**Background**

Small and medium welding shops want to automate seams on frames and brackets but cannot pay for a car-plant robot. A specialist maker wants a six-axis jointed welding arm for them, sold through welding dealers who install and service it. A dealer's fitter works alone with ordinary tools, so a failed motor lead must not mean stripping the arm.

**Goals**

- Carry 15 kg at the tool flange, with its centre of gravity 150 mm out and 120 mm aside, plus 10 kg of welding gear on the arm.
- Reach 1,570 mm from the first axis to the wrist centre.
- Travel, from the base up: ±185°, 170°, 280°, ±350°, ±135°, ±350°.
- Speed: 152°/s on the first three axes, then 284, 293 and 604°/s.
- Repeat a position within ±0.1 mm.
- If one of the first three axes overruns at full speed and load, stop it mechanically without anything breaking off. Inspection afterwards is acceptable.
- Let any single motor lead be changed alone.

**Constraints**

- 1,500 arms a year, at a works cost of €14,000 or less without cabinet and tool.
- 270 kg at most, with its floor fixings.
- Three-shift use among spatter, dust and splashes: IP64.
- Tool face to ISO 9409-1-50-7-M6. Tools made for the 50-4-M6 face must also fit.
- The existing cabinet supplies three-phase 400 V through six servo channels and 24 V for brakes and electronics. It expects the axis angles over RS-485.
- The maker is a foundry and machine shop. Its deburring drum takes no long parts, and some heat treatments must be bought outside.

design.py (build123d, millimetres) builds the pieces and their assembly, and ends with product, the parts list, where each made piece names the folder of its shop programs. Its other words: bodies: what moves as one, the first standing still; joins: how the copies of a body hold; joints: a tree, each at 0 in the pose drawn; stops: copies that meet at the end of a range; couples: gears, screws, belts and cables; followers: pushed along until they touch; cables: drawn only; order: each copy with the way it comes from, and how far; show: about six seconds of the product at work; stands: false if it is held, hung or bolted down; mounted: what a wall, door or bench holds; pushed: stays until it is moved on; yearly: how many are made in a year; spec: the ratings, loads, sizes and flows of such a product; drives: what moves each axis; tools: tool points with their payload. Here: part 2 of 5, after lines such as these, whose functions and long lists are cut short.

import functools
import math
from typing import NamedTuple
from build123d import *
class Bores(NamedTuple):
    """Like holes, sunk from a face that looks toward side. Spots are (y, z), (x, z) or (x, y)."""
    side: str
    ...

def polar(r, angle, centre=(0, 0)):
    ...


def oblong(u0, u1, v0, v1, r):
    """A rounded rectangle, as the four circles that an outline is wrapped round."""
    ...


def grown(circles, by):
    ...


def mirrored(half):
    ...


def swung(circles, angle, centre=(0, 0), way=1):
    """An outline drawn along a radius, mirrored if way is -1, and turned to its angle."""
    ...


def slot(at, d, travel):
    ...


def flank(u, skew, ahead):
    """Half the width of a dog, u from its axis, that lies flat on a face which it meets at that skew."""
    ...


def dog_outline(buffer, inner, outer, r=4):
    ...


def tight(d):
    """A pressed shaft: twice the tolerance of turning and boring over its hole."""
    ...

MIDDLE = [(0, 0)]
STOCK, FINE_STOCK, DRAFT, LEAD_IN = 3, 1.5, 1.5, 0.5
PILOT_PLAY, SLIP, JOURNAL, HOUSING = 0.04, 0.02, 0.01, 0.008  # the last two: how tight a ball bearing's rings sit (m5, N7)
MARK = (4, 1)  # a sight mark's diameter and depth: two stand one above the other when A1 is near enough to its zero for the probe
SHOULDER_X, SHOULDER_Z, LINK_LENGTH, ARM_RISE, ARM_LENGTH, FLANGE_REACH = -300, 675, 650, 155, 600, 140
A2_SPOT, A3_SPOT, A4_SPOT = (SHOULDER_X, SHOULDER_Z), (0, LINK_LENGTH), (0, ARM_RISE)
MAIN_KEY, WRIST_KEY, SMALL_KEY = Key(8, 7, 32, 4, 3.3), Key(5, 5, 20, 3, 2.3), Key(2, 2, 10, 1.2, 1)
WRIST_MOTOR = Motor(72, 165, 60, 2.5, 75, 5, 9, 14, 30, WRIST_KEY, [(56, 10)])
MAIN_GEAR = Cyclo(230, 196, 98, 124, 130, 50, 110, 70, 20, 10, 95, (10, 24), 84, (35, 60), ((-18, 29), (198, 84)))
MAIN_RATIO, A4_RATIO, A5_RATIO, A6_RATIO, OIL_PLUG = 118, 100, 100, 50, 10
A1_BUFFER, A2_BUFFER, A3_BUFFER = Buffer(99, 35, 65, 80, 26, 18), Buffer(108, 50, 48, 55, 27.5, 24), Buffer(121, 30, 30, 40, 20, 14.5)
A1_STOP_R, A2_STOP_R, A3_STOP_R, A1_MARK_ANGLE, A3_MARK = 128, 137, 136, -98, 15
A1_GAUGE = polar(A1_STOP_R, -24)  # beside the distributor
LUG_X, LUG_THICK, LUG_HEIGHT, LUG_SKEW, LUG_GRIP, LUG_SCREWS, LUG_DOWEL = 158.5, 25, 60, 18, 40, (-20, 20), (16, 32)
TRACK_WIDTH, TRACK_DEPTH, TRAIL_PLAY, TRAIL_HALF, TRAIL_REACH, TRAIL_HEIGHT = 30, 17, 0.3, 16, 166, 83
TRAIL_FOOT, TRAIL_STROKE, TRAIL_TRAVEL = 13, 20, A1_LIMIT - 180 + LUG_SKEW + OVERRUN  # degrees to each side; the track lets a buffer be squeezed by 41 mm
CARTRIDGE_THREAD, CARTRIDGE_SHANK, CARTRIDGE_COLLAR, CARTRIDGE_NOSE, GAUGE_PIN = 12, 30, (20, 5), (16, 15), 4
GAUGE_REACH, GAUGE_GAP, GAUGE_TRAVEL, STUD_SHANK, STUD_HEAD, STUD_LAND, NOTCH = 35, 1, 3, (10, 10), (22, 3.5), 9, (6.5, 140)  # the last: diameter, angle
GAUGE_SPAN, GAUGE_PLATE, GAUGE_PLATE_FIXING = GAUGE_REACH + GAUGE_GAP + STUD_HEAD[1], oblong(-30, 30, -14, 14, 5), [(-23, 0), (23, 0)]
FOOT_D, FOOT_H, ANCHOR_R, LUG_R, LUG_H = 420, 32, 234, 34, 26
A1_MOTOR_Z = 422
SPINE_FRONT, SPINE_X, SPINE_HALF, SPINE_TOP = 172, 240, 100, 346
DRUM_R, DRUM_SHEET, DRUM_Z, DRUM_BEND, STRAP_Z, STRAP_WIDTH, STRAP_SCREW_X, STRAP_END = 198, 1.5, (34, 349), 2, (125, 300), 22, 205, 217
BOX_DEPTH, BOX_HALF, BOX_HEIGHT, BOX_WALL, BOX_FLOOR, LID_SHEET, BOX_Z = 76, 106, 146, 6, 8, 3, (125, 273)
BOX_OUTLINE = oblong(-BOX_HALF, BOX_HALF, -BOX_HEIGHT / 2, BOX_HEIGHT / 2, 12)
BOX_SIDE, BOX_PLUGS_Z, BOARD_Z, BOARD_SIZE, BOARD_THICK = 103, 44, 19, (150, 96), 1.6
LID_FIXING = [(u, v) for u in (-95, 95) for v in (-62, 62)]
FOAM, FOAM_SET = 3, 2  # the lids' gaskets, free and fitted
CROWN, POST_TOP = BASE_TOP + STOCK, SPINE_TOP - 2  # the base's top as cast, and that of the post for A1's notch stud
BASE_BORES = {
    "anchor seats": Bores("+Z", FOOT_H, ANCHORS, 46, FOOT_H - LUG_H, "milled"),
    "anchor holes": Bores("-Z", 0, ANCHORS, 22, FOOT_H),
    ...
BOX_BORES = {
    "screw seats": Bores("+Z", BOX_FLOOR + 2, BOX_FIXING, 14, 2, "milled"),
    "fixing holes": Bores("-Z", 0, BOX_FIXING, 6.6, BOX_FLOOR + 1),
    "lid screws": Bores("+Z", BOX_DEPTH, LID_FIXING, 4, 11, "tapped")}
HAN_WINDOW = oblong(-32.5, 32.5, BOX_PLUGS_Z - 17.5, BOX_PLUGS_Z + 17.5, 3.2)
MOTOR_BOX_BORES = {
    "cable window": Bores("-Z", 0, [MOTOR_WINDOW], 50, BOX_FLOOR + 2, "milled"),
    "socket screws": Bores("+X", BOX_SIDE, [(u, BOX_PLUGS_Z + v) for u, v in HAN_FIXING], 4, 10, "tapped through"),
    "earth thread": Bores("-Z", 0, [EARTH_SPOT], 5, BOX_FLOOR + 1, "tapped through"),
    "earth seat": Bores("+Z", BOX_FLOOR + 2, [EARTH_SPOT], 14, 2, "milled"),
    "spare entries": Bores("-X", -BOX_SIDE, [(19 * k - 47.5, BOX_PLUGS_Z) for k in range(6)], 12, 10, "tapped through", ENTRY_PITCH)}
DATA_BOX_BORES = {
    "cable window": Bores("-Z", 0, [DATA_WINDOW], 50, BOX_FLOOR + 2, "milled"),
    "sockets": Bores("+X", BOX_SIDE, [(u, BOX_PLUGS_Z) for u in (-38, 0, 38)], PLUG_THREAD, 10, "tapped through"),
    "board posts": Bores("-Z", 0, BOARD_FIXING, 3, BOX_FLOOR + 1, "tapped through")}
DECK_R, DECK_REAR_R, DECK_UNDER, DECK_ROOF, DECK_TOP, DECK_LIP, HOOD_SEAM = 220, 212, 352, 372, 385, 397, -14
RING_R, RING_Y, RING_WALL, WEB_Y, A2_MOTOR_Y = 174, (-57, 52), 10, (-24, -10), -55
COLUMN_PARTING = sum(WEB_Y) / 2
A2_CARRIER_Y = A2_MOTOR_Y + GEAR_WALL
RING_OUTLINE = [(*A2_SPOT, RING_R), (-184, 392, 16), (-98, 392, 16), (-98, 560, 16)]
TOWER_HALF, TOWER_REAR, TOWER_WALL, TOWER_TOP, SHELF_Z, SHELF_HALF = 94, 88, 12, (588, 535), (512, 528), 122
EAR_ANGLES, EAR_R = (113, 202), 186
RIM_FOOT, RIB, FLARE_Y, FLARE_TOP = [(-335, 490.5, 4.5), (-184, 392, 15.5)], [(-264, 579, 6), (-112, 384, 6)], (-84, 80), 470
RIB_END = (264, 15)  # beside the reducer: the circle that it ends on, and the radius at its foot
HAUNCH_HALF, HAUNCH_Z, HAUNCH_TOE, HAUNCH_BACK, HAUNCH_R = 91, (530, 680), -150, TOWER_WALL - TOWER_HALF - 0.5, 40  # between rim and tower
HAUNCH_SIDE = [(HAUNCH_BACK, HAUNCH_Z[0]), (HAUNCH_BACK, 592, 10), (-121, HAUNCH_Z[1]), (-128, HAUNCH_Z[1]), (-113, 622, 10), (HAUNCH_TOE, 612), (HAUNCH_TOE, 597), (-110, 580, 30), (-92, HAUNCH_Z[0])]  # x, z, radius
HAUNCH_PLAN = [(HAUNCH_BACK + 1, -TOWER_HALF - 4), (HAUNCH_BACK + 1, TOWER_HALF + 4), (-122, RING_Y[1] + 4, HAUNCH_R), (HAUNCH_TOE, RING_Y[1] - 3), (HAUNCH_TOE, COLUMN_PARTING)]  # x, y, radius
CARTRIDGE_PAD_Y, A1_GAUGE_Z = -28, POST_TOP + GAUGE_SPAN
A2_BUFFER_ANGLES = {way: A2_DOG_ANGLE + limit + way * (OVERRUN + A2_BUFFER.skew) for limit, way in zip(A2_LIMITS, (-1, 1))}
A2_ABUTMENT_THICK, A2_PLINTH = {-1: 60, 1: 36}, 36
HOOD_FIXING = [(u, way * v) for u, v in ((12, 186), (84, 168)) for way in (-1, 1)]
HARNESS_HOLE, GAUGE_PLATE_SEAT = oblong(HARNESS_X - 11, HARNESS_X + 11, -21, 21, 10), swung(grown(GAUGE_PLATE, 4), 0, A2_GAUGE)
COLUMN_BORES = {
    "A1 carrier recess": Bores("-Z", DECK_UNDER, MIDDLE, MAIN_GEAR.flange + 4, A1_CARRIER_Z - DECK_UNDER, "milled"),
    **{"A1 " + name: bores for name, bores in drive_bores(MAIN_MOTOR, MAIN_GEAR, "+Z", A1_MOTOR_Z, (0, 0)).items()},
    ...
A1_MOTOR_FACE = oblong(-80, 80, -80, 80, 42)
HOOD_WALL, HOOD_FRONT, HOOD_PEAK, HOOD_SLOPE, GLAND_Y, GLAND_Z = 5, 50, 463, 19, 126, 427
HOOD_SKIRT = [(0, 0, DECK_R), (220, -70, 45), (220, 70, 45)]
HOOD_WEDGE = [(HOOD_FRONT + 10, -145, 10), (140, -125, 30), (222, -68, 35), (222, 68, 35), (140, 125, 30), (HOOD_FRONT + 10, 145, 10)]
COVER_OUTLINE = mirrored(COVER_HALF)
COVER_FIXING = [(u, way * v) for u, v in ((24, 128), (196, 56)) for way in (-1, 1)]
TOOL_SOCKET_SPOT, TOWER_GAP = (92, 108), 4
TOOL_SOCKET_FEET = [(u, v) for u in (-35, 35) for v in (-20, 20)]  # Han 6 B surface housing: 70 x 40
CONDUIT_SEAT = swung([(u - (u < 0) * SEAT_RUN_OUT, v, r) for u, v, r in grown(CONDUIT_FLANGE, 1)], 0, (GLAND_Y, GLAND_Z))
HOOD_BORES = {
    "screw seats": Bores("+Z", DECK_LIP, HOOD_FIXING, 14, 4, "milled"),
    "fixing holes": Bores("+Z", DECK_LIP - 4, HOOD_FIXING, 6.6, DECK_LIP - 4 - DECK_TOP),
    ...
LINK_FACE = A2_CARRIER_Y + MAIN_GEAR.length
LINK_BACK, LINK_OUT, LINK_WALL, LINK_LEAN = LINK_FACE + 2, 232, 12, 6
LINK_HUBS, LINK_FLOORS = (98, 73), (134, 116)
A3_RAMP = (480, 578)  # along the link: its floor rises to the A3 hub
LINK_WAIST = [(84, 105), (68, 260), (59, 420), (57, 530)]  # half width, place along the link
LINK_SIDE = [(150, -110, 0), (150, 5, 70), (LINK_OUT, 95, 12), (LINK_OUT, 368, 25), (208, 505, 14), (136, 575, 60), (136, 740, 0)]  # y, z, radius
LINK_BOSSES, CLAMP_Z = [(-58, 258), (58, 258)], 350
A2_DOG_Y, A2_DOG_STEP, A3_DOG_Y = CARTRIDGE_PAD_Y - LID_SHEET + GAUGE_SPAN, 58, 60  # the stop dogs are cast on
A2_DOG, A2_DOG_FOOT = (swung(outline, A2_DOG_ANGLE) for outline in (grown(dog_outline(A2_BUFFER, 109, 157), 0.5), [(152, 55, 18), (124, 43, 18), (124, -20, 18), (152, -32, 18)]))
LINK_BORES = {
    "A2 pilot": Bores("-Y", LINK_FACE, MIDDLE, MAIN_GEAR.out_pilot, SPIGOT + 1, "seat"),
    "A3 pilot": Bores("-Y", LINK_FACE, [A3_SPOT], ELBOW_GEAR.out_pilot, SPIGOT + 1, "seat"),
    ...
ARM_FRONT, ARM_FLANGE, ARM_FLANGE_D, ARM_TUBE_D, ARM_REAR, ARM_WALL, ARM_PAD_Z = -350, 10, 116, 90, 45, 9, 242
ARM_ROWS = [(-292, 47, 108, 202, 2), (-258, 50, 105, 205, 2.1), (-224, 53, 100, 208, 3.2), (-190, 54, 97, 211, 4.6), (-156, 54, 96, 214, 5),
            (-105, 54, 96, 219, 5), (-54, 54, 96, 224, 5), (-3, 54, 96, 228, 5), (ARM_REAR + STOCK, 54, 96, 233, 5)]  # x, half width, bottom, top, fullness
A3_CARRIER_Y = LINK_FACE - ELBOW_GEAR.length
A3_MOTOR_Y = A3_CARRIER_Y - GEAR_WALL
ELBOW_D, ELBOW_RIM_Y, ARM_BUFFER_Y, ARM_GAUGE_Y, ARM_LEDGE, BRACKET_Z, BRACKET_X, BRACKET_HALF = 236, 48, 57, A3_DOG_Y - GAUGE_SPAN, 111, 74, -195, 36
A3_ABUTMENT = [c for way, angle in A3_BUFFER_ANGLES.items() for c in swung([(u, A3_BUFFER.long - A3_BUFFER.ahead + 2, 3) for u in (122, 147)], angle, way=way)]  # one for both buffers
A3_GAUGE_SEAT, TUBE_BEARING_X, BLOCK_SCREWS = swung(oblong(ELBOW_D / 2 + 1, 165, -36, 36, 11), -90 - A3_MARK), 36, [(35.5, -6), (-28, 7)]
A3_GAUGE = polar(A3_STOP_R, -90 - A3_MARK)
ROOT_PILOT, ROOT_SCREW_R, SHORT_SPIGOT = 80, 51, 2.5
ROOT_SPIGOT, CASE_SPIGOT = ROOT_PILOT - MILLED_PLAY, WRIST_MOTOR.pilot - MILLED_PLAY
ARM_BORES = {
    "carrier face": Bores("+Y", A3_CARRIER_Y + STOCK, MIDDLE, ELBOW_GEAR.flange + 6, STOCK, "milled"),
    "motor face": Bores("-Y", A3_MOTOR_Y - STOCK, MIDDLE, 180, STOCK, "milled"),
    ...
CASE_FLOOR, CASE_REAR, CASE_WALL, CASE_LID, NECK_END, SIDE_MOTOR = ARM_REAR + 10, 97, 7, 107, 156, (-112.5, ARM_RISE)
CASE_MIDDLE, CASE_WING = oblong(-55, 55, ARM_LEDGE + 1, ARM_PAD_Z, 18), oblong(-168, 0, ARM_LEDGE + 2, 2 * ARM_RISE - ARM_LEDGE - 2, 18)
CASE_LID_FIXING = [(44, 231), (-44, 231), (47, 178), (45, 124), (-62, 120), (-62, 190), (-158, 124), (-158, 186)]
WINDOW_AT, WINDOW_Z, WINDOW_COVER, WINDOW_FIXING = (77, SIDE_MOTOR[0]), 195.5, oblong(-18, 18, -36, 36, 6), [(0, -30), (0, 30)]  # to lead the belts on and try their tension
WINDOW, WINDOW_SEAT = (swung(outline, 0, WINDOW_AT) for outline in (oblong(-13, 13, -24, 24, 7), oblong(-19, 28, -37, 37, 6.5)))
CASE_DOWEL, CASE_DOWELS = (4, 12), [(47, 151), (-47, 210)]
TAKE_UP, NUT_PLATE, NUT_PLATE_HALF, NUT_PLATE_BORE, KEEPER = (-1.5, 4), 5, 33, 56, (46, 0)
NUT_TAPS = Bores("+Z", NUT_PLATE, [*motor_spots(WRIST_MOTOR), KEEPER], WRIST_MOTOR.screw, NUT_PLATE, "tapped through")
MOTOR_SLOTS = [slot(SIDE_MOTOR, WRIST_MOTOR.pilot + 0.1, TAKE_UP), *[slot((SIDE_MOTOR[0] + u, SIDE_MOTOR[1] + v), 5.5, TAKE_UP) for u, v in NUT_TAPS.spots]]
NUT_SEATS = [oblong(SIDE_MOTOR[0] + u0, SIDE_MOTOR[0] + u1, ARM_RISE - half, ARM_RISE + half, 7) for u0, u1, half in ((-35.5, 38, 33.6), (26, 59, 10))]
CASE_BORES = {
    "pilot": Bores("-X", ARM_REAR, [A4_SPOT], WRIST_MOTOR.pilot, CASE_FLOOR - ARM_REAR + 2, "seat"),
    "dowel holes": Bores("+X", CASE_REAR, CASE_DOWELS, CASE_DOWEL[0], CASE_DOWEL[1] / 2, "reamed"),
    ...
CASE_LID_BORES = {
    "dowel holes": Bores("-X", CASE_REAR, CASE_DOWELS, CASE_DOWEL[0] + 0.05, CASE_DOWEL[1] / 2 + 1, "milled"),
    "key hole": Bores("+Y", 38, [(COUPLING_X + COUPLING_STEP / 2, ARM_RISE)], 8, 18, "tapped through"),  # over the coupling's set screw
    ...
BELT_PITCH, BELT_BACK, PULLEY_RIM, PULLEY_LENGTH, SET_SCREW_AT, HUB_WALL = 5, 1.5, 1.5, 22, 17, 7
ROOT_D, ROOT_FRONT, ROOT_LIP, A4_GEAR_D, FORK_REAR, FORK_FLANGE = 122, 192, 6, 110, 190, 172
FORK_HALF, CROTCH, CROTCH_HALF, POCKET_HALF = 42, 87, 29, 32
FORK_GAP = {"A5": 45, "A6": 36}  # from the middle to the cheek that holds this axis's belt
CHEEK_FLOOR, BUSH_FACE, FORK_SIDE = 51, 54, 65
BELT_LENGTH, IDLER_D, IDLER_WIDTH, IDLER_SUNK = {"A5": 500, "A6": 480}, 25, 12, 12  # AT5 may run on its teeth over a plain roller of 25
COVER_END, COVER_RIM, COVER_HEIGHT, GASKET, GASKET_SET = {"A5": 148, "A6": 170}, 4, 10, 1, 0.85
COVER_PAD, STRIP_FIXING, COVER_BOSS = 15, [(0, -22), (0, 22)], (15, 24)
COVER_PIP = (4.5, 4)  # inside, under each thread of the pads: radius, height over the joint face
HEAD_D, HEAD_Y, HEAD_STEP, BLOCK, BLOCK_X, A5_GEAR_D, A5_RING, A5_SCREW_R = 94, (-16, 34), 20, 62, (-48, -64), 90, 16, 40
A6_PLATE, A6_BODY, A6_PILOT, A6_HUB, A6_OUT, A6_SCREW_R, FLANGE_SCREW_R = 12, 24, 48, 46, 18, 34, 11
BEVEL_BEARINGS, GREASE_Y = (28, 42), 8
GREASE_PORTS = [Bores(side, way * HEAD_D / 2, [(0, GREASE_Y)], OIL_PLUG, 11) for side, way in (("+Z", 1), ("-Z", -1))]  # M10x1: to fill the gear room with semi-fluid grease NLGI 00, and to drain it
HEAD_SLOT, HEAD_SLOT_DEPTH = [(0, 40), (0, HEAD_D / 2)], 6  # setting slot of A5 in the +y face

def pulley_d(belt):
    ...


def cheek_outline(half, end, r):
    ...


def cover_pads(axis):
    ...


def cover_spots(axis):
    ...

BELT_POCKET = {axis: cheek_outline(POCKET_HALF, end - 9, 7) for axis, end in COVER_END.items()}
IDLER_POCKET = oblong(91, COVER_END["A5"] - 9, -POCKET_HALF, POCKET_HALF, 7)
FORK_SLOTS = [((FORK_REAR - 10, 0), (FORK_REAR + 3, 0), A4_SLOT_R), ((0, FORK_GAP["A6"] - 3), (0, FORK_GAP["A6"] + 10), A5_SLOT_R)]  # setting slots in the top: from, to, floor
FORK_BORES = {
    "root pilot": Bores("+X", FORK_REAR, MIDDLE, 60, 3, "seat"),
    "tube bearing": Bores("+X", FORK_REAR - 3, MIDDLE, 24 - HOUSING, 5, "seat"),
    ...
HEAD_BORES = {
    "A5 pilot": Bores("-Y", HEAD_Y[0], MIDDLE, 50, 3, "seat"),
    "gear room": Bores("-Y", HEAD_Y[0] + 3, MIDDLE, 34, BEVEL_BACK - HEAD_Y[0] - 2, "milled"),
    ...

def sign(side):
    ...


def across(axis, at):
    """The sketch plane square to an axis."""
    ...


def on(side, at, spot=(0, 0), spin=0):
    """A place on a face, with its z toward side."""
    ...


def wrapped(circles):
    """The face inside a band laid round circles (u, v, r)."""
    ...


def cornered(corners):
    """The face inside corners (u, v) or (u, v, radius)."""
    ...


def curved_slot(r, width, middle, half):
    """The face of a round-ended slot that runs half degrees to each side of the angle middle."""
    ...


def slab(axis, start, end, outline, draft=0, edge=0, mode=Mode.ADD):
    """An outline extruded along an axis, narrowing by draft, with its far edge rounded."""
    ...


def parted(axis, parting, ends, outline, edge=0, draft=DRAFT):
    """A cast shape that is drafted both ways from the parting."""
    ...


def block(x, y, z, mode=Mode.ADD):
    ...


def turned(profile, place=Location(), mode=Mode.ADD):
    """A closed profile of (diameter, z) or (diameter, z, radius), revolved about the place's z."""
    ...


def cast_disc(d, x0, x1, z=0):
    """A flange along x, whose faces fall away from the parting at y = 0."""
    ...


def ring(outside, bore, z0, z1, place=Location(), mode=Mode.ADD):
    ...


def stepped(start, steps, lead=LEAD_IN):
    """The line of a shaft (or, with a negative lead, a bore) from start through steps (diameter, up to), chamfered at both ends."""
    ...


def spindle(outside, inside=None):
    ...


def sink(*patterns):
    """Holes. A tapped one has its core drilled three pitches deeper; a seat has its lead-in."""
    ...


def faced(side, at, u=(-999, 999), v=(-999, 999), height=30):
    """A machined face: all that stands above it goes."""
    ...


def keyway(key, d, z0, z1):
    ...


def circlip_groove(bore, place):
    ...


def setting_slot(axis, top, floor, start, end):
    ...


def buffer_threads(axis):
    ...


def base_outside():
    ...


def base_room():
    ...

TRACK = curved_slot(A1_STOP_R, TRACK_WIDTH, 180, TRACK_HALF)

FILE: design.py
def make_base_frame():
    with BuildPart() as part:
        add(base_outside())
        add(base_room(), mode=Mode.SUBTRACT)
        faced("-Z", 0)
        faced("+Z", POST_TOP, (A1_GAUGE[0] - 16, A1_GAUGE[0] + 16))
        faced("+X", SPINE_X, (-120, 120), (FOOT_H + 1, 999))
        faced("+X", SPINE_X + 5, (-120, 120))
        for side in ("-Y", "+Y"):
            faced(side, sign(side) * SPINE_HALF, (SPINE_FRONT - 12, 999), (FOOT_H + 1, 999), 12)
        slab("Z", CROWN + 3, CROWN - TRACK_DEPTH, TRACK, mode=Mode.SUBTRACT)
        buffer_threads("A1")
        sink(*BASE_BORES.values())
    return part.part


DRUM_LAND, DRUM_EDGE, DRUM_MARK_Z = 8, 3, DRUM_Z[1] - 7
DRUM_ROLLED = math.degrees(math.asin((SPINE_HALF + DRUM_SHEET + DRUM_BEND) / math.hypot(DRUM_R + DRUM_BEND, DRUM_LAND)) + math.atan2(DRUM_LAND, DRUM_R + DRUM_BEND))
DRUM_KNEE = polar(DRUM_LAND, DRUM_ROLLED - 90, polar(DRUM_R + DRUM_BEND, DRUM_ROLLED))


def make_drum():
    """A rolled sheet round the cable loop, with two straps at each end. For service it springs off sideways."""
    with BuildPart() as part:
        with BuildSketch(Plane.XZ.rotated((0, 0, DRUM_ROLLED))) as edge:
            with Locations((DRUM_R - DRUM_SHEET / 2, sum(DRUM_Z) / 2)):
                Rectangle(DRUM_SHEET, DRUM_Z[1] - DRUM_Z[0])
        revolve(axis=Axis.Z, revolution_arc=180 - DRUM_ROLLED)
        extrude(edge.sketch, DRUM_EDGE)
        with BuildSketch(*[Plane.XY.offset(z) for z in STRAP_Z]):
            with BuildLine():
                ends = []
                for inward in (0, DRUM_SHEET):
                    knee = CenterArc(DRUM_KNEE, DRUM_BEND + inward, 180 + DRUM_ROLLED, 90 - DRUM_ROLLED)
                    ends.append((Line(knee @ 0, polar(DRUM_R - inward, DRUM_ROLLED)) @ 1, Line(knee @ 1, (STRAP_END, (knee @ 1).Y)) @ 1))
                for a, b in zip(*ends):
                    Line(a, b)
            make_face()
        extrude(amount=STRAP_WIDTH / 2, both=True)
        sink(Bores("+Y", SPINE_HALF + DRUM_SHEET, BASE_BORES["far strap screws"].spots, 7, DRUM_SHEET))
        mirror(about=Plane.XZ)
        ring(MARK[0], 0, DRUM_R - 2 * DRUM_SHEET, DRUM_R, Rot(0, 0, A1_MARK_ANGLE) * on("+X", 0, (0, DRUM_MARK_Z)), Mode.SUBTRACT)
    return part.part


@functools.cache
def box_casting():
    with BuildPart() as part:
        slab("Z", BOX_DEPTH + 2, -2, BOX_OUTLINE, 1)
        slab("Z", BOX_DEPTH + 2, BOX_FLOOR + 1, oblong(BOX_WALL - BOX_SIDE, BOX_SIDE - BOX_WALL, BOX_WALL - BOX_HEIGHT / 2, BOX_HEIGHT / 2 - BOX_WALL, 8), DRAFT, 3, Mode.SUBTRACT)
        for u, v in LID_FIXING:
            slab("Z", 2, BOX_DEPTH + 2, [(u - math.copysign(2, u), v, 8.5)], DRAFT)
    return part.part


def connection_box(entries):
    with BuildPart() as part:
        add(box_casting())
        for side, at in (("-Z", 0), ("+Z", BOX_DEPTH), ("+X", BOX_SIDE), ("-X", -BOX_SIDE)):
            faced(side, at)
        sink(*BOX_BORES.values(), *entries.values())
    return part.part


def make_motor_box():
    with BuildPart() as part:
        add(connection_box(MOTOR_BOX_BORES))
        slab("X", BOX_SIDE, BOX_SIDE - 10, HAN_WINDOW, mode=Mode.SUBTRACT)
    return part.part


def make_data_box():
    return connection_box(DATA_BOX_BORES)


# ---- Rotating column

def a2_abutment(way):
    """It runs into the rim, and spreads into the web under its buffer."""
    def outline(spread):
        face = A2_BUFFER.long - A2_BUFFER.ahead - 0.6
        return swung(oblong(70, 230, face - spread, face + A2_ABUTMENT_THICK[way] + spread / 2, 3), A2_BUFFER_ANGLES[way], A2_SPOT, way)

    with BuildPart() as part:
        loft([across("Y", y) * wrapped(outline(spread)) for y, spread in ((WEB_Y[1] - 1, A2_PLINTH), (A2_DOG_Y - 2, 0))], ruled=True)
        slab("Y", A2_DOG_Y - 2, RING_Y[1] - 1, outline(0), 1, 1)
        slab("Y", *RING_Y, grown(RING_OUTLINE, -5), mode=Mode.INTERSECT)
        slab("Y", RING_Y[1], WEB_Y[0], [(*A2_SPOT, MAIN_GEAR.flange / 2 + 5.5)], 1, mode=Mode.SUBTRACT)
    return part.part


@functools.cache
def column_shoulder():
    """The ring and its leaning foot: a web with a rim, drawn from the sand to both sides."""
    with BuildPart() as part:
        parted("Y", COLUMN_PARTING, RING_Y, RING_OUTLINE, 3)
        for rim, web in zip(RING_Y, WEB_Y):
            slab("Y", rim, web, grown(RING_OUTLINE, -RING_WALL), DRAFT, 4, Mode.SUBTRACT)
        parted("Y", COLUMN_PARTING, (-50, 44), RIB, 3)  # it runs into the hub on the motor's side, and clears the reducer on the other
        turned([(0, WEB_Y[1] + 1), (RIB_END[0], WEB_Y[1] + 1, RIB_END[1]), (RIB_END[0] + 4, RING_Y[1]), (0, RING_Y[1])], on("+Y", 0, A2_SPOT), Mode.SUBTRACT)
        motor_pad, carrier_pad = A2_MOTOR_Y - STOCK, A2_CARRIER_Y + STOCK
        turned([(0, motor_pad), (196, motor_pad), (202, -38, 4), (226, -38, 4), (232, WEB_Y[0], 3), (246, WEB_Y[0]), (246, WEB_Y[1]), (244, A2_CARRIER_Y - 0.5), (236, A2_CARRIER_Y - 0.5), (234, carrier_pad), (0, carrier_pad)], on("+Y", 0, A2_SPOT))
        parted("Y", COLUMN_PARTING, (-42, 40), [(*polar(126, 236, A2_SPOT), 6), (*polar(165, 236, A2_SPOT), 6)], 3)
        for angle in EAR_ANGLES:
            parted("Y", COLUMN_PARTING, (COLUMN_PARTING - 11, COLUMN_PARTING + 11), [(*polar(RING_R - 4, angle + 5, A2_SPOT), 3), (*polar(RING_R - 4, angle - 5, A2_SPOT), 3), (*polar(EAR_R, angle, A2_SPOT), 11)], 2)
        slab("Y", COLUMN_PARTING, CARTRIDGE_PAD_Y - 2, grown(GAUGE_PLATE_SEAT, -2), 3, 1)
        slab("Y", COLUMN_PARTING, 40, [(-358, 515, 10)], DRAFT, 3)  # boss inside the rim
        add([a2_abutment(way) for way in A2_BUFFER_ANGLES])
    return part.part


def column_foot():
    """Rim and rib spread toward the deck, and the rim thickens, where they hand the arm's moment over."""
    with BuildPart() as part:
        for outline in (RIM_FOOT, slot((-DECK_R, DECK_TOP + 2), 14, (15, 30)), grown(RIB, -0.5)):
            parted("Y", COLUMN_PARTING, (FLARE_Y[0] - 20, FLARE_Y[1] + 20), outline)
        near, far = ([(foot + way * 12, DECK_ROOF), (foot + way * 12, DECK_TOP), (foot - way * 22, DECK_LIP + 10, 45), (top - way * 9, FLARE_TOP), (top - way * 9, FLARE_TOP + 30)]
                     for foot, top, way in zip(FLARE_Y, RING_Y, (-1, 1)))
        slab("X", -400, 0, cornered(near + far[::-1]), mode=Mode.INTERSECT)
    return part.part


def column_haunch():
    """The rim thickens and sweeps out to the tower's side walls, which take its pull."""
    with BuildPart() as part:
        parted("Y", COLUMN_PARTING, (-TOWER_HALF, TOWER_HALF), cornered(HAUNCH_SIDE))
        slab("Z", *HAUNCH_Z, cornered(HAUNCH_PLAN), mode=Mode.INTERSECT)
        near, far = ([(way * HAUNCH_HALF, HAUNCH_Z[0]), (way * HAUNCH_HALF, TOWER_TOP[0] - 1), (rim + way * 5, TOWER_TOP[0] + 7, HAUNCH_R), (rim - way * 6, HAUNCH_Z[1])]
                     for rim, way in zip(RING_Y, (-1, 1)))
        slab("X", -400, 0, cornered(near + far[::-1]), mode=Mode.INTERSECT)
    return part.part


@functools.cache
def column_deck():
    """The deck and the tower round the A1 motor, which cores form."""
    with BuildPart() as tower:
        slab("Z", DECK_TOP - 1, TOWER_TOP[0], oblong(-TOWER_HALF, TOWER_REAR, -TOWER_HALF, TOWER_HALF, 10))
        slab("Z", *SHELF_Z, cornered([(-80, -80, 0), (-25, -SHELF_HALF, 20), (102, -SHELF_HALF, 10), (102, SHELF_HALF, 10), (-25, SHELF_HALF, 20), (-80, 80, 0)]), edge=2)
        inner = TOWER_HALF - TOWER_WALL
        slab("Z", TOWER_TOP[0], A1_MOTOR_Z - 2, oblong(-inner, 150, -inner, inner, 8), mode=Mode.SUBTRACT)
        slab("Z", A1_MOTOR_Z - 2, A1_MOTOR_Z + STOCK, oblong(-78, 78, -78, 78, 41), 5)
        slab("Y", -SHELF_HALF, SHELF_HALF, cornered([(-80, TOWER_TOP[0]), (-62, 572, 30), (TOWER_REAR + 2, TOWER_TOP[1]), (TOWER_REAR + 2, 600), (-80, 600)]), mode=Mode.SUBTRACT)
    with BuildPart() as part:
        under = DECK_UNDER - STOCK
        turned([(0, DECK_ROOF), (226, DECK_ROOF, 4), (228, under), (262, under), (266, DECK_ROOF, 6), (402, DECK_ROOF, 2), (404, under), (2 * DECK_R, under),
                (2 * DECK_R, DECK_LIP, 3), (2 * DECK_R - 18, DECK_LIP, 3), (2 * DECK_R - 24, DECK_TOP, 4), (0, DECK_TOP)])
        slab("Z", DECK_ROOF + 1, under, oblong(A1_STOP_R - 13, LUG_X + LUG_THICK / 2 + 2, -42, 42, 5), 2)
        slab("Z", DECK_ROOF + 1, under, [(*A1_GAUGE, 15)], 2)
        with BuildSketch(Plane.XY.offset(under)):  # the hood's skirt takes over behind the seam
            Circle(DECK_R + 5)
            Circle(DECK_REAR_R, mode=Mode.SUBTRACT)
            split(bisect_by=Plane.YZ.offset(HOOD_SEAM - 2))
        extrude(amount=DECK_TOP - under, mode=Mode.SUBTRACT)
        faced("+Z", DECK_TOP, (HOOD_SEAM - 2, 999))
        with BuildSketch(Plane.XZ.rotated((0, 0, 92))):  # groove for the cams of the A1 range monitor
            Polygon((DECK_R - 8, 371), (DECK_R + 1, 369), (DECK_R + 1, 385), (DECK_R - 8, 381), align=None)
        revolve(axis=Axis.Z, revolution_arc=76, mode=Mode.SUBTRACT)
        add(tower.part)
        fillet(part.edges(Select.NEW), 3)
    return part.part


@functools.cache
def column_casting():
    with BuildPart() as part:
        add(column_deck())
        add(column_shoulder())
        add(column_foot())
        add(column_haunch())
    return part.part


def make_column():
    with BuildPart() as part:
        add(column_casting())
        faced("-Z", DECK_UNDER)
        slab("Z", A1_MOTOR_Z, A1_MOTOR_Z + STOCK, A1_MOTOR_FACE, mode=Mode.SUBTRACT)
        slab("Z", DECK_ROOF, DECK_TOP, HARNESS_HOLE, mode=Mode.SUBTRACT)
        slab("Y", CARTRIDGE_PAD_Y, CARTRIDGE_PAD_Y - 2, GAUGE_PLATE_SEAT, mode=Mode.SUBTRACT)
        sink(*COLUMN_BORES.values())
    return part.part


HOOD_TOP = Pos(HOOD_FRONT, 0, HOOD_PEAK) * Rot(0, HOOD_SLOPE, 0)


def hood_body(wall):
    """The hood's outside, or with a wall the room under it."""
    with BuildPart() as wedge:
        slab("Z", DECK_UNDER + 8, HOOD_PEAK + 5, grown([(u + (wall and u < 100) * 5, v, r) for u, v, r in HOOD_WEDGE], -wall), 1)
        notch = TOWER_HALF + TOWER_GAP + 1 + wall
        slab("Z", HOOD_PEAK + 5, DECK_UNDER, oblong(-50, TOWER_REAR + TOWER_GAP + 2 + wall, -notch, notch, 8 + wall), 1, mode=Mode.SUBTRACT)
    with BuildPart() as part:
        slab("Z", DECK_UNDER, DECK_LIP - wall, grown(HOOD_SKIRT, -wall), DRAFT, 7 - wall)
        if not wall:
            slab("Z", HOOD_PEAK + 5, DECK_UNDER, oblong(-50, TOWER_REAR + TOWER_GAP + 2, -notch, notch, 8), 1, mode=Mode.SUBTRACT)
            split(bisect_by=Plane((HOOD_SEAM, 0, DECK_UNDER), z_dir=(1, 0, -0.03)))
        add(wedge.part)
        split(bisect_by=Plane(HOOD_TOP).offset(-1.4 * wall), keep=Keep.BOTTOM)
    return part.part


@functools.cache
def hood_casting():
    with BuildPart() as part:
        add(hood_body(0))
        add(hood_body(HOOD_WALL), mode=Mode.SUBTRACT)
        slab("Z", HOOD_PEAK, DECK_TOP, oblong(101, 218, -80, 80, 8), 2, mode=Mode.SUBTRACT)  # service opening over the leads' plugs and the cartridge of A1
        for spot in HOOD_FIXING:
            slab("Z", DECK_LIP - 2, DECK_TOP, [(*spot, 11)], 3)
    return part.part


def make_hood():
    with BuildPart() as part:
        add(hood_casting())
        slab("X", HOOD_FRONT - 1, HOOD_FRONT + 3, CONDUIT_SEAT, mode=Mode.SUBTRACT)
        sink(*HOOD_BORES.values())
        with Locations(HOOD_TOP):
            sink(Bores("+Z", 0, COVER_FIXING, 5, 1.4 * HOOD_WALL, "tapped through"), Bores("+Z", 0, TOOL_SOCKET_FIXING, 4, 1.4 * HOOD_WALL, "tapped through"))
    return part.part


TOOL_SOCKET_FIXING = [(TOOL_SOCKET_SPOT[0] + u, TOOL_SOCKET_SPOT[1] + v) for u, v in TOOL_SOCKET_FEET]


# ---- Link arm

def link_section(y, wall):
    """The link arm's outline at a height y: two hubs and a waist, leaning in toward the outer face."""
    inset = wall + (y - LINK_BACK) * math.tan(math.radians(LINK_LEAN))
    low, high = (r - inset for r in LINK_HUBS)
    flank = [polar(low, 8), *[(half - inset, z) for half, z in LINK_WAIST], polar(high, -14, A3_SPOT)]
    sides = [Edge.make_spline([Vector(way * u, v) for u, v in flank], [Vector(*polar(1, 90 + way * 8)), Vector(*polar(1, 90 - way * 14))]) for way in (1, -1)]
    ends = [Edge.make_three_point_arc(sides[0] @ k, tip, sides[1] @ k) for k, tip in enumerate(((0, -low), (0, LINK_LENGTH + high)))]
    return across("Y", y) * Face(Wire([sides[0], ends[1], sides[1], ends[0]]))


@functools.cache
def link_outside():
    with BuildPart() as part:
        loft([link_section(y, 0) for y in (LINK_BACK, LINK_OUT + 5)], ruled=True)
        slab("X", -120, 120, cornered([(0, LINK_SIDE[0][1]), *LINK_SIDE, (0, LINK_SIDE[-1][1])]), mode=Mode.INTERSECT)
        fillet([e for e in part.edges() if e.bounding_box().min.Y > LINK_BACK + 20 and e.geom_type != GeomType.LINE], 6)
        for spot, r in (((0, 0), LINK_HUBS[0] - 2), (A3_SPOT, LINK_HUBS[1] - 2)):
            slab("Y", LINK_BACK + 1, LINK_FACE - STOCK, [(*spot, r)], 5)
        loft([across("Y", y) * wrapped(outline) for y, outline in ((LINK_BACK + 1, A2_DOG_FOOT), (A2_DOG_STEP, A2_DOG))], ruled=True)  # the dog spreads into the link
        fillet(part.edges(Select.NEW), 8)
        slab("Y", A2_DOG_STEP, A2_DOG_Y - STOCK, A2_DOG, 1)
        slab("Y", LINK_BACK + 1, A3_DOG_Y - STOCK, swung(grown(dog_outline(A3_BUFFER, 120, 149), 0.5), -90 - A3_MARK, A3_SPOT), 1)
        fillet(part.edges(Select.NEW), 3)
        for spot in LINK_BOSSES:
            slab("Y", LINK_BACK + 1, LINK_BACK - 6, [(*spot, 9.5)], 3)
    return part.part

@functools.cache
def link_room():
    """The cable way through the link arm, which runs out through the mouths over both hubs."""
    past, roof = LINK_OUT + 30, LINK_OUT - LINK_WALL
    with BuildPart() as part:
        loft([link_section(y, LINK_WALL) for y in (LINK_BACK + LINK_WALL + 2, past)], ruled=True)
        fillet(part.faces().sort_by(Axis.Y)[0].edges(), 5)
        slab("X", -120, 120, cornered([(past + 1, 84), (roof, 88, 3), (roof, 371, 90), (194, 513, 3), (past + 1, 518)]), mode=Mode.SUBTRACT)
        for spot, r, floor in zip(((0, 0), A3_SPOT), LINK_HUBS, LINK_FLOORS):
            slab("Y", LINK_BACK, floor + STOCK, [(*spot, r + 8)], 20, mode=Mode.SUBTRACT)
        slab("X", -120, 120, cornered([(LINK_BACK, 70), (LINK_FLOORS[0] - 2, 70), (LINK_FLOORS[0] - 2, 150, 30), (LINK_BACK, 230)]), mode=Mode.SUBTRACT)  # it ties the A2 dog into the hub and both walls
        top = LINK_FLOORS[1] + STOCK
        slab("X", -120, 120, cornered([(LINK_BACK, A3_RAMP[0]), (top, A3_RAMP[1]), (top, LINK_LENGTH), (LINK_BACK, LINK_LENGTH)]), mode=Mode.SUBTRACT)  # the A3 hub runs out into floor and walls
    return part.part


def make_link_arm():
    with BuildPart() as part:
        add(link_outside())
        add(link_room(), mode=Mode.SUBTRACT)
        faced("-Y", LINK_FACE, v=(-110, LINK_HUBS[0] + 2))
        faced("-Y", LINK_FACE, v=(LINK_LENGTH - LINK_HUBS[1] - 2, 999))
        faced("-Y", A3_DOG_Y, v=(CLAMP_Z, 999))
        faced("-Y", A2_DOG_Y)
        buffer_threads("A2")
        sink(*LINK_BORES.values())
    return part.part


# ---- Arm and belt case

def arm_section(x, half, bottom, top, fullness, wall=0):
    """Round at the wrist, a full box at the elbow; top and bottom fall away from the parting at y = 0."""
    mid, high, edges = (bottom + top) / 2, (top - bottom) / 2 - wall, []
    for way in (1, -1):
        points = []
        for k in range(17):
            up, out = polar(1, 180 * k / 16)
            r = (abs(up) ** fullness + abs(out) ** fullness) ** (-1 / fullness)
            points.append(Vector(x, way * (half - wall) * r * out * (k < 16), mid + way * r * up * (high - 1.3 * r * out)))
        edges.append(Edge.make_spline(points, [Vector(0, way * turn * 10, -way * 0.26) for turn in (1, -1)], parameters=list(range(17)), scale=False))
    return Face(Wire(edges))


@functools.cache
def arm_outside():
    with BuildPart() as part:
        loft([arm_section(*row) for row in ARM_ROWS])
        slab("Z", 90, ARM_PAD_Z, cornered([(ARM_REAR + STOCK, 0), (ARM_REAR + 1, 60), (ARM_REAR + 9, 60), (ARM_REAR + 9, -60), (ARM_REAR + 1, -60)]), mode=Mode.SUBTRACT)
        cast_disc(ARM_FLANGE_D, ARM_FRONT - SHORT_SPIGOT - 4, ARM_FRONT + ARM_FLANGE + 3, ARM_RISE)
        ring(ARM_TUBE_D - 2, 0, ARM_FRONT, -280, on("+X", 0, A4_SPOT))
        cast_disc(67, ARM_REAR - 6, ARM_REAR + 6, ARM_RISE)
        pad = A3_MOTOR_Y - STOCK
        turned([(0, pad), (168, pad), (178, -26, 4), (200, -24, 5), (208, -10, 4), (ELBOW_D - 2, -8, 5), (ELBOW_D, 0), (ELBOW_D - 3, ELBOW_RIM_Y, 3), (0, ELBOW_RIM_Y)], on("+Y", 0))
        parted("Y", 0, (-6, ELBOW_RIM_Y - 4), [(-130, 18, 19), (-60, 20, 20), (-60, 110, 10), (-132, 110, 10)], 3)  # gusset
        parted("Y", 0, (-6, ELBOW_RIM_Y - 2), [(*A3_GAUGE, 16), (*polar(100, -90 - A3_MARK), 22)], 2)
        slab("Y", 25, ARM_BUFFER_Y + A3_BUFFER.high, A3_ABUTMENT, 1, 1)
        slab("Y", ARM_BUFFER_Y + 4, A3_CARRIER_Y + STOCK, [(0, 0, 94)], 3, 6, Mode.SUBTRACT)
        parted("Y", 0, (-32, 32), oblong(-192, -148, 190, ARM_PAD_Z + STOCK, 5), 3)  # pad for the extra load
        fillet(part.edges(Select.NEW), 4)
        parted("Y", 0, (-BRACKET_HALF, BRACKET_HALF), oblong(BRACKET_X - 50, BRACKET_X + 44, BRACKET_Z - STOCK, 130, 6), 3)
        fillet(part.edges(Select.NEW), 4)
        slab("Y", -40, -26, oblong(BRACKET_X - 14, BRACKET_X + 34, BRACKET_Z + 7, BRACKET_Z + 21, 4), 3, 1, Mode.SUBTRACT)  # pockets in bracket and gusset
        slab("Y", -7, -1, oblong(-140, -120, 6, 18, 5), 3, 1, Mode.SUBTRACT)
    return part.part


@functools.cache
def arm_room():
    """The shaft tunnel, which runs out at both ends."""
    with BuildPart() as part:
        loft([arm_section(*row, wall=ARM_WALL) for row in ARM_ROWS])
        faced("+X", ARM_REAR - 24, height=40)
        turned([(0, ARM_FRONT - 60), (66, ARM_FRONT - 57), (66, -280), (26, -270), (26, ARM_REAR + 50), (0, ARM_REAR + 51)], on("+X", 0, A4_SPOT))
        slab("Y", -60, 60, [(0, 0, 110)], mode=Mode.SUBTRACT)
    return part.part


def make_arm():
    with BuildPart() as part:
        add(arm_outside())
        faced("-X", ARM_FRONT)
        faced("+X", ARM_REAR, v=(ARM_LEDGE, 999))
        for side, at, d in (("-X", ARM_FRONT, ROOT_SPIGOT), ("+X", ARM_REAR, CASE_SPIGOT)):
            turned([(0, 0), (d, 0), (d, SHORT_SPIGOT - LEAD_IN), (d - 2 * LEAD_IN, SHORT_SPIGOT), (0, SHORT_SPIGOT)], on(side, at, A4_SPOT))
        add(arm_room(), mode=Mode.SUBTRACT)
        ring(ARM_FLANGE_D + 10, ARM_TUBE_D + 1, ARM_FRONT + ARM_FLANGE, ARM_FRONT + ARM_FLANGE + 6, on("+X", 0, A4_SPOT), Mode.SUBTRACT)
        faced("+Z", ARM_PAD_Z)
        faced("-Z", BRACKET_Z, (BRACKET_X - 52, BRACKET_X + 45), height=STOCK + 1)
        slab("Y", ARM_GAUGE_Y, -9, A3_GAUGE_SEAT, mode=Mode.SUBTRACT)
        sink(*ARM_BORES.values())
        circlip_groove(37, on("+X", TUBE_BEARING_X + 7, A4_SPOT))
        buffer_threads("A3")
    return part.part


@functools.cache
def case_casting():
    with BuildPart() as part:
        for outline in (CASE_MIDDLE, CASE_WING):
            slab("X", CASE_REAR + 2, ARM_REAR - 2, outline, DRAFT, 4)
        for outline in (CASE_MIDDLE, CASE_WING):
            slab("X", CASE_REAR + 2, CASE_FLOOR + 1, grown(outline, -CASE_WALL), DRAFT, 3, Mode.SUBTRACT)
        for spot in CASE_LID_FIXING + CASE_DOWELS:
            slab("X", CASE_FLOOR, CASE_REAR + 2, [(*spot, 5.7)], 1)
    return part.part


def make_belt_case():
    with BuildPart() as part:
        add(case_casting())
        faced("-X", ARM_REAR)
        faced("+X", CASE_REAR)
        for outline in NUT_SEATS:
            slab("X", CASE_FLOOR, CASE_FLOOR + NUT_PLATE, outline, mode=Mode.SUBTRACT)
        for outline in MOTOR_SLOTS:
            slab("X", ARM_REAR, CASE_FLOOR, outline, mode=Mode.SUBTRACT)
        slab("Z", WINDOW_Z, WINDOW_Z + 3, WINDOW_SEAT, mode=Mode.SUBTRACT)
        slab("Z", WINDOW_Z, WINDOW_Z - 8, WINDOW, mode=Mode.SUBTRACT)
        sink(*CASE_BORES.values())
    return part.part


@functools.cache
def case_lid_casting():
    with BuildPart() as part:
        for outline in (CASE_MIDDLE, CASE_WING):
            slab("X", CASE_REAR - 2, CASE_LID + 2, outline, 3)
        slab("X", CASE_LID, NECK_END + 2, NECK_OUTLINE, 2)
        slab("X", NECK_END + 2, NECK_END - 40, [(*A4_SPOT, 20)], 3, 3, Mode.SUBTRACT)
    return part.part


NECK_OUTLINE = oblong(-38, 38, ARM_RISE - 38, ARM_RISE + 38, 10)


def make_case_lid():
    with BuildPart() as part:
        add(case_lid_casting())
        faced("-X", CASE_REAR)
        faced("+X", NECK_END)
        slab("X", CASE_LID, CASE_LID + 2, (wrapped(oblong(-200, 100, 80, 280, 5)) - wrapped(grown(NECK_OUTLINE, 1))).faces()[0], mode=Mode.SUBTRACT)
        for outline in MOTOR_SLOTS:
            slab("X", CASE_REAR, CASE_LID, outline, mode=Mode.SUBTRACT)
        sink(*CASE_LID_BORES.values())
    return part.part


# ---- Wrist housings

@functools.cache
def fork_outside():
    with BuildPart() as part:
        parted("Y", 0, (-FORK_SIDE - FINE_STOCK, FORK_SIDE + FINE_STOCK), cheek_outline(FORK_HALF, FORK_FLANGE + 4, 4))
        slab("Z", -50, 50, cornered([(COVER_END["A5"] + 1, -FORK_SIDE - 5), (FORK_FLANGE - 6, -38, 10), (FORK_REAR, -37), (FORK_REAR, -FORK_SIDE - 5)]), mode=Mode.SUBTRACT)
        cast_disc(ARM_FLANGE_D, FORK_FLANGE - 3, FORK_REAR + 3)
        for way, (axis, pocket) in zip((-1, 1), BELT_POCKET.items()):
            slab("Y", way * (FORK_SIDE + FINE_STOCK), way * (CHEEK_FLOOR + FINE_STOCK), grown(pocket, -FINE_STOCK), 2, 2, Mode.SUBTRACT)
    return part.part


@functools.cache
def fork_rooms():
    """The gap between the cheeks, and the pulley room, which opens into both belt pockets."""
    with BuildPart() as gap:
        half = [(CROTCH - FINE_STOCK, CROTCH_HALF - FINE_STOCK, 2), (CROTCH + 26, CROTCH_HALF + 26, 9), (CROTCH + 26, 72, 9), (-70, 72, 12)]  # the crotch is bevelled clear of the A6 reducer
        parted("Y", 0, (FINE_STOCK - FORK_GAP["A5"], FORK_GAP["A6"] - FINE_STOCK), cornered(mirrored(half)), 7)
    with BuildPart() as room:
        parted("Y", 0, (FORK_SIDE + 25, -30), oblong(92, 160, -31, 31, 8), 4, 1.2)
        slab("Y", 0, -FORK_SIDE - 25, oblong(92.5, 138, -30.5, 30.5, 8), 1.2)
    return gap.part, room.part


FORK_SLOT = oblong(-70, CROTCH, -FORK_GAP["A5"], FORK_GAP["A6"], 8.5)


def make_fork():
    with BuildPart() as part:
        add(fork_outside())
        add(list(fork_rooms()), mode=Mode.SUBTRACT)
        faced("+X", FORK_REAR)
        slab("Z", -50, 50, FORK_SLOT, mode=Mode.SUBTRACT)
        for side, axis in (("-Y", "A5"), ("+Y", "A6")):
            way = sign(side)
            faced(side, way * FORK_SIDE, v=(-FORK_HALF - 1, FORK_HALF + 1))
            slab("Y", way * FORK_SIDE, way * CHEEK_FLOOR, BELT_POCKET[axis], mode=Mode.SUBTRACT)
            slab("Y", way * CHEEK_FLOOR, way * (CHEEK_FLOOR - IDLER_SUNK), IDLER_POCKET, mode=Mode.SUBTRACT)
            block((FORK_FLANGE - 12, FORK_FLANGE), (-50, 50), (way * (FORK_HALF + 0.5), way * 70), Mode.SUBTRACT)
        for start, end, floor in FORK_SLOTS:
            setting_slot("Z", floor + 5, floor, start, end)
        sink(*FORK_BORES.values())
    return part.part


@functools.cache
def cover_casting(axis):
    end = COVER_END[axis]
    with BuildPart() as part:
        slab("Z", -FINE_STOCK, COVER_RIM + 1, cheek_outline(FORK_HALF - 1, end, 6), 3, 1.5)
        slab("Z", COVER_RIM, COVER_HEIGHT, cheek_outline(POCKET_HALF + 1, end - 2, 8), 25, 2)
        slab("Z", -FINE_STOCK, COVER_HEIGHT - 4.5, cheek_outline(POCKET_HALF - 4, end - 11, 8), 20, 2, Mode.SUBTRACT)
        front, rear = cover_pads(axis)
        for way in (-1, 1):  # between the pads the flanks are dished, and the middle is raised
            slab("Z", COVER_HEIGHT, COVER_RIM + 2, swung(oblong(front + 17, rear - 15, 22, 60, 14), 0, way=way), 65, mode=Mode.SUBTRACT)
        slab("Z", COVER_HEIGHT, COVER_HEIGHT + 1, oblong(front + 24, rear - 24, -14, 14, 2), 10)
        slab("Z", COVER_HEIGHT - 2, COVER_HEIGHT + 1.5, [(*COVER_BOSS, 4.5)], 10)
        for u in (front, rear):  # framed pads for hose holders
            slab("Z", COVER_HEIGHT - 2, COVER_PAD, oblong(u - 13, u + 13, -29, 29, 6), 5)
            slab("Z", COVER_PAD, COVER_HEIGHT + 0.5, oblong(u - 9, u + 9, -25, 25, 3), 8, mode=Mode.SUBTRACT)
            for _, v in STRIP_FIXING:
                slab("Z", COVER_HEIGHT, COVER_PAD, [(u, v, 4.6)], 5)
                slab("Z", COVER_HEIGHT - 4, COVER_PIP[1], [(u, v, COVER_PIP[0])], 20)
        with BuildSketch(Plane.YZ):  # the curved rib round the A5 axis
            Polygon((21, COVER_HEIGHT - 1), (26, COVER_HEIGHT - 1), (25, COVER_HEIGHT + 2), (22, COVER_HEIGHT + 2), align=None)
        revolve(axis=Axis.Z, revolution_arc=180)
    return part.part


def cover_bores(axis):
    return {"screw seats": Bores("+Z", COVER_HEIGHT, cover_spots(axis), 8, COVER_HEIGHT - COVER_RIM, "milled"), "screw holes": Bores("+Z", COVER_RIM, cover_spots(axis), 4.5, COVER_RIM),
            "pad threads": Bores("+Z", COVER_PAD, [(u, v) for u in cover_pads(axis) for _, v in STRIP_FIXING], 4, 6.2, "tapped")}


def wrist_cover(axis):
    with BuildPart() as part:
        add(cover_casting(axis))
        faced("-Z", 0)
        faced("+X", COVER_END[axis] - 0.5)
        sink(*cover_bores(axis).values())
    return part.part


def make_a5_cover():
    return wrist_cover("A5")


def make_a6_cover():
    return wrist_cover("A6")


@functools.cache
def head_casting():
    """The flange lies toward -x."""
    with BuildPart() as part:
        parted("Y", 0, (HEAD_Y[0] - FINE_STOCK, HEAD_STEP), [(0, 0, HEAD_D / 2)], 1, 2)
        slab("Y", HEAD_STEP - 1, HEAD_Y[1] + FINE_STOCK, [(0, 0, HEAD_D / 2 - 6)], 4)
        parted("Y", 0, (-BLOCK / 2, BLOCK / 2), oblong(BLOCK_X[1] - 2.5, BLOCK_X[0], -BLOCK / 2, BLOCK / 2, 4), 2.5)
        parted("Y", 0, (HEAD_Y[0] - FINE_STOCK, 27), oblong(-60, -20, -27, 27, 5), 3, 2)
    return part.part


def head_room():
    """Both bores are cored."""
    with BuildPart() as part:
        parted("Y", 0, (-34, 54), [(0, 0, 15)], draft=1.2)
        turned([(0, 0), (15, 0), (15, 61), (A6_PILOT - 4, 61, 2), (A6_PILOT - 4, 88), (0, 91)], on("-X", 0))
    return part.part


def make_head():
    with BuildPart() as part:
        add(head_casting())
        add(head_room(), mode=Mode.SUBTRACT)
        faced("-X", BLOCK_X[1])
        faced("+Y", HEAD_Y[1])
        slab("Y", HEAD_Y[0], HEAD_Y[0] - 2, [(0, 0, HEAD_D / 2)], mode=Mode.SUBTRACT)
        sink(*HEAD_BORES.values(), *GREASE_PORTS, *[port._replace(d=OIL_PLUG - 1, depth=HEAD_D / 2) for port in GREASE_PORTS])
        circlip_groove(22, on("-X", -BEVEL_BEARINGS[1]))
        setting_slot("Y", HEAD_Y[1], HEAD_Y[1] - HEAD_SLOT_DEPTH, *HEAD_SLOT)
    return part.part


# ---- Sheet pieces

def make_box_lid():
    with BuildPart() as part:
        slab("Z", 0, LID_SHEET, LID_OUTLINE)
        sink(Bores("+Z", LID_SHEET, LID_FIXING, 4.5, LID_SHEET))
    return part.part


LID_OUTLINE = oblong(-BOX_SIDE, BOX_SIDE, -BOX_HEIGHT / 2, BOX_HEIGHT / 2, 9)


LIMITER_D = 7
BOX_OPENING = [(u * a, v * b, 3) for u, v in ((1, 1), (-1, 1), (-1, -1), (1, -1)) for a, b in ((BOX_SIDE - BOX_WALL, 48), (80, BOX_HEIGHT / 2 - BOX_WALL))[::u * v]]


def make_box_gasket():
    """Closed-cell foam; a sleeve in each corner sets how far the lid squeezes it."""
    with BuildPart() as part:
        slab("Z", 0, FOAM, LID_OUTLINE)
        slab("Z", 0, FOAM, cornered(BOX_OPENING), mode=Mode.SUBTRACT)
        sink(Bores("+Z", FOAM, LID_FIXING, LIMITER_D, FOAM))
    return part.part


def make_entry_plate():
    """The spare entries clamp it to the motor box."""
    entries = MOTOR_BOX_BORES["spare entries"]
    with BuildPart() as part:
        slab("Z", 0, LID_SHEET, oblong(-61, 61, -25, 25, 4))
        sink(Bores("+Z", LID_SHEET, [(u, 0) for u, _ in entries.spots], entries.d + 0.5, LID_SHEET))
    return part.part


def make_nut_plate():
    half = [(KEEPER[0] + 8, 8, 7), (NUT_PLATE_HALF, 8, 1), (NUT_PLATE_HALF, NUT_PLATE_HALF, 7), (-NUT_PLATE_HALF, NUT_PLATE_HALF, 7)]
    with BuildPart() as part:
        slab("Z", 0, NUT_PLATE, cornered(mirrored(half)))
        sink(Bores("+Z", NUT_PLATE, MIDDLE, NUT_PLATE_BORE, NUT_PLATE), NUT_TAPS)
    return part.part


def make_deck_cover():
    with BuildPart() as part:
        slab("Z", 0, LID_SHEET, cornered(COVER_OUTLINE))
        sink(Bores("+Z", LID_SHEET, COVER_FIXING, 5.5, LID_SHEET), Bores("+Z", LID_SHEET, TOOL_SOCKET_FIXING, 4.5, LID_SHEET))
    return part.part


def make_cover_strip():
    with BuildPart() as part:
        slab("Z", 0, LID_SHEET, oblong(-9, 9, -31, 31, 3))
        sink(Bores("+Z", LID_SHEET, STRIP_FIXING, 4.5, LID_SHEET))
    return part.part


def make_window_cover():
    with BuildPart() as part:
        slab("Z", 0, LID_SHEET, WINDOW_COVER)
        sink(Bores("+Z", LID_SHEET, WINDOW_FIXING, 4.5, LID_SHEET))
    return part.part


def make_gauge_plate():
    """The cartridge of A2 seats on it."""
    with BuildPart() as part:
        slab("Z", 0, LID_SHEET, GAUGE_PLATE)
        sink(Bores("+Z", LID_SHEET, GAUGE_PLATE_FIXING, 5.5, LID_SHEET), Bores("+Z", LID_SHEET, MIDDLE, CARTRIDGE_THREAD + 1, LID_SHEET))
    return part.part


def gasket_outline(axis):
    return cheek_outline(FORK_HALF - 1.5, COVER_END[axis], 6)


def gasket(axis):
    with BuildPart() as part:
        slab("Z", 0, GASKET, gasket_outline(axis))
        slab("Z", 0, GASKET, BELT_POCKET[axis], mode=Mode.SUBTRACT)
        sink(Bores("+Z", GASKET, cover_spots(axis), 4.5, GASKET))
    return part.part


def make_a5_gasket():
    return gasket("A5")


def make_a6_gasket():
    return gasket("A6")


# ---- Stops and zeroing

TRAIL_SOLE, TRAIL_NECK = curved_slot(A1_STOP_R, TRACK_WIDTH - TRAIL_PLAY, 0, TRAIL_FOOT), TRACK_DEPTH + 1
TRAIL_KNEE = (TRAIL_HALF - 2 - flank(0, A1_BUFFER.skew, A1_BUFFER.ahead + 2)) / math.tan(math.radians(A1_BUFFER.skew))
TRAIL_HEAD = mirrored([(TRAIL_REACH - 2, TRAIL_HALF - 2, 2), *dog_outline(A1_BUFFER, A1_BUFFER.inner + 2, TRAIL_KNEE + 2, 2)[:2]])
LUG_BORES = {"screw holes": Bores("-Z", 0, [(0, v) for v in LUG_SCREWS], 11, LUG_GRIP), "dowel hole": Bores("-Z", 0, MIDDLE, LUG_DOWEL[0] + 0.05, LUG_DOWEL[1] / 2 + 1, "milled"),
             "screw seats": Bores("+Z", LUG_HEIGHT, [(0, v) for v in LUG_SCREWS], 17.5, LUG_HEIGHT - LUG_GRIP, "milled")}


def make_trailing_stop():
    """It rests in the base's greased track, under the deck, and stands between lug and buffer at either end of A1. The origin lies on A1."""
    with BuildPart() as part:
        slab("Z", 0, TRAIL_NECK, TRAIL_SOLE)
        slab("Z", TRAIL_NECK, TRAIL_HEIGHT, TRAIL_HEAD)
    return part.part


def make_stop_lug():
    """It hangs under the deck, outside the buffers, and pushes the trailing stop along. The dowel takes the blow."""
    with BuildPart() as part:
        slab("Z", 0, LUG_HEIGHT, cornered(mirrored([(u, flank(LUG_X + u, LUG_SKEW, TRAIL_HALF)) for u in (LUG_THICK / 2, -LUG_THICK / 2)])))
        sink(*LUG_BORES.values())
    return part.part


WRIST_BUFFER_WIDTH, WRIST_BUFFER_TIP, WRIST_BUFFER_APEX = 54, 57, round((BLOCK / 2 + 1) * math.sqrt(2), 1)
WRIST_BUFFER = mirrored([(CROTCH, CROTCH_HALF), (WRIST_BUFFER_APEX + CROTCH_HALF, CROTCH_HALF), (WRIST_BUFFER_TIP, WRIST_BUFFER_TIP - WRIST_BUFFER_APEX)])


def make_wrist_buffer():
    """Polyurethane of 95 Shore A, bonded into the crotch: the head's nose meets it just past either end of A5, with 30 J at most."""
    with BuildPart() as part:
        slab("Y", -WRIST_BUFFER_WIDTH / 2, WRIST_BUFFER_WIDTH / 2, cornered(WRIST_BUFFER))
    return part.part


def make_notch_stud():
    """A pin that is pressed down beside it rides up its cone."""
    (shank, sunk), (head, high) = (tight(STUD_SHANK[0]), STUD_SHANK[1]), STUD_HEAD
    with BuildPart() as part:
        turned([(0, -sunk), (shank - 2 * LEAD_IN, -sunk), (shank, LEAD_IN - sunk), (shank, 0), (head, 0), (head, 0.8), (STUD_LAND, high), (NOTCH[0], high),
                (0, high - NOTCH[0] / 2 / math.tan(math.radians(NOTCH[1] / 2)))])
    return part.part


CARTRIDGE_TOP, CARTRIDGE_ROOM, CARTRIDGE_MOUTH, CARTRIDGE_FLATS, GAUGE_SPRING = CARTRIDGE_COLLAR[1] + CARTRIDGE_NOSE[1], 7.5, 9.5, 17, 14
SPRING_SEAT, RELIEF, GAUGE_CLIP = CARTRIDGE_TOP - GAUGE_SPRING - 4, (2.3, 4), (7, 3.2, 0.6)  # the last: DIN 6799
PIN_STOP = SPRING_SEAT + GAUGE_SPRING - GAUGE_TRAVEL


def make_gauge_cartridge():
    with BuildPart() as part:
        spindle(stepped(-CARTRIDGE_SHANK, [(CARTRIDGE_THREAD, -RELIEF[1]), (CARTRIDGE_THREAD - RELIEF[0], 0), CARTRIDGE_COLLAR,
                                           (CARTRIDGE_NOSE[0] - RELIEF[0], CARTRIDGE_COLLAR[1] + RELIEF[1]), (CARTRIDGE_NOSE[0], CARTRIDGE_TOP)], 1),
                [(GAUGE_PIN, -CARTRIDGE_SHANK), (GAUGE_PIN, SPRING_SEAT), (CARTRIDGE_ROOM, SPRING_SEAT), (CARTRIDGE_ROOM, PIN_STOP), (CARTRIDGE_MOUTH, PIN_STOP), (CARTRIDGE_MOUTH, CARTRIDGE_TOP)])
        for side in ("+X", "-X"):
            faced(side, sign(side) * CARTRIDGE_FLATS / 2)
    return part.part


def make_gauge_pin():
    """It runs greased, and its spring parks it against its clip; the probe, screwed on in the cap's place, presses it into the notch."""
    with BuildPart() as part:
        shank, head, under = GAUGE_PIN - PILOT_PLAY, CARTRIDGE_MOUTH - 0.5, SPRING_SEAT + GAUGE_SPRING
        spindle([(0.6, -GAUGE_REACH), (shank, 2 - GAUGE_REACH), (shank, under), (head, under), (head, CARTRIDGE_TOP), (head - 1, CARTRIDGE_TOP + 0.5)])
        ring(GAUGE_PIN, GAUGE_CLIP[1], -CARTRIDGE_SHANK - GAUGE_CLIP[2] - 0.04, -CARTRIDGE_SHANK, mode=Mode.SUBTRACT)
    return part.part


# ---- Shafts and pulleys

def groove_outline(belt):
    """One tooth gap, on +x: a flat floor, flared flanks, and radii at root and tip."""
    r, flare = pulley_d(belt) / 2, math.radians(belt.flare)
    root = (r - belt.depth, belt.floor / 2)
    along = root[0] * math.cos(flare) + root[1] * math.sin(flare)
    tip = polar(math.sqrt(along ** 2 + r ** 2 - math.hypot(*root) ** 2) - along, belt.flare, root)
    land = polar(belt.tip_r * math.tan(math.pi / 4 - flare / 2) + 0.1, 90 + math.degrees(math.atan2(tip[1], tip[0])), tip)
    return cornered(mirrored([(r + 3, land[1]), land, (*tip, belt.tip_r), (*root, belt.root_r)]))


def grooves(belt, z):
    groove = Solid.extrude(Pos(0, 0, z) * groove_outline(belt), (0, 0, belt.face))
    with PolarLocations(0, belt.teeth, 180 / belt.teeth):
        add(groove, mode=Mode.SUBTRACT)


def set_screw_hole(outside, bore, z):
    return Bores("+X", outside / 2, [(0, z)], 4, (outside - bore) / 2 + 1, "tapped through")


def pulley(belt, bore, nose=None, before=()):
    """A key drives it, and a set screw on the key keeps it in place. before: steps of the bore ahead of the shaft's end, which stops on them."""
    start, d = -nose[1] if nose else 0, pulley_d(belt)
    with BuildPart() as part:
        spindle(stepped(start, [*([(nose[0], 0)] if nose else []), (d, belt.face), (d + 5, belt.face + PULLEY_RIM), (bore + 2 * HUB_WALL, PULLEY_LENGTH)]),
                stepped(start, [*before, (bore, PULLEY_LENGTH)], -0.3))
        grooves(belt, 0)
        keyway(hub_key(bore), bore, start, PULLEY_LENGTH)
        sink(set_screw_hole(bore + 2 * HUB_WALL, bore, SET_SCREW_AT))
    return part.part


def hub_key(bore):
    """The tubes' thin walls take only the small key."""
    return WRIST_KEY if bore == WRIST_MOTOR.shaft else SMALL_KEY
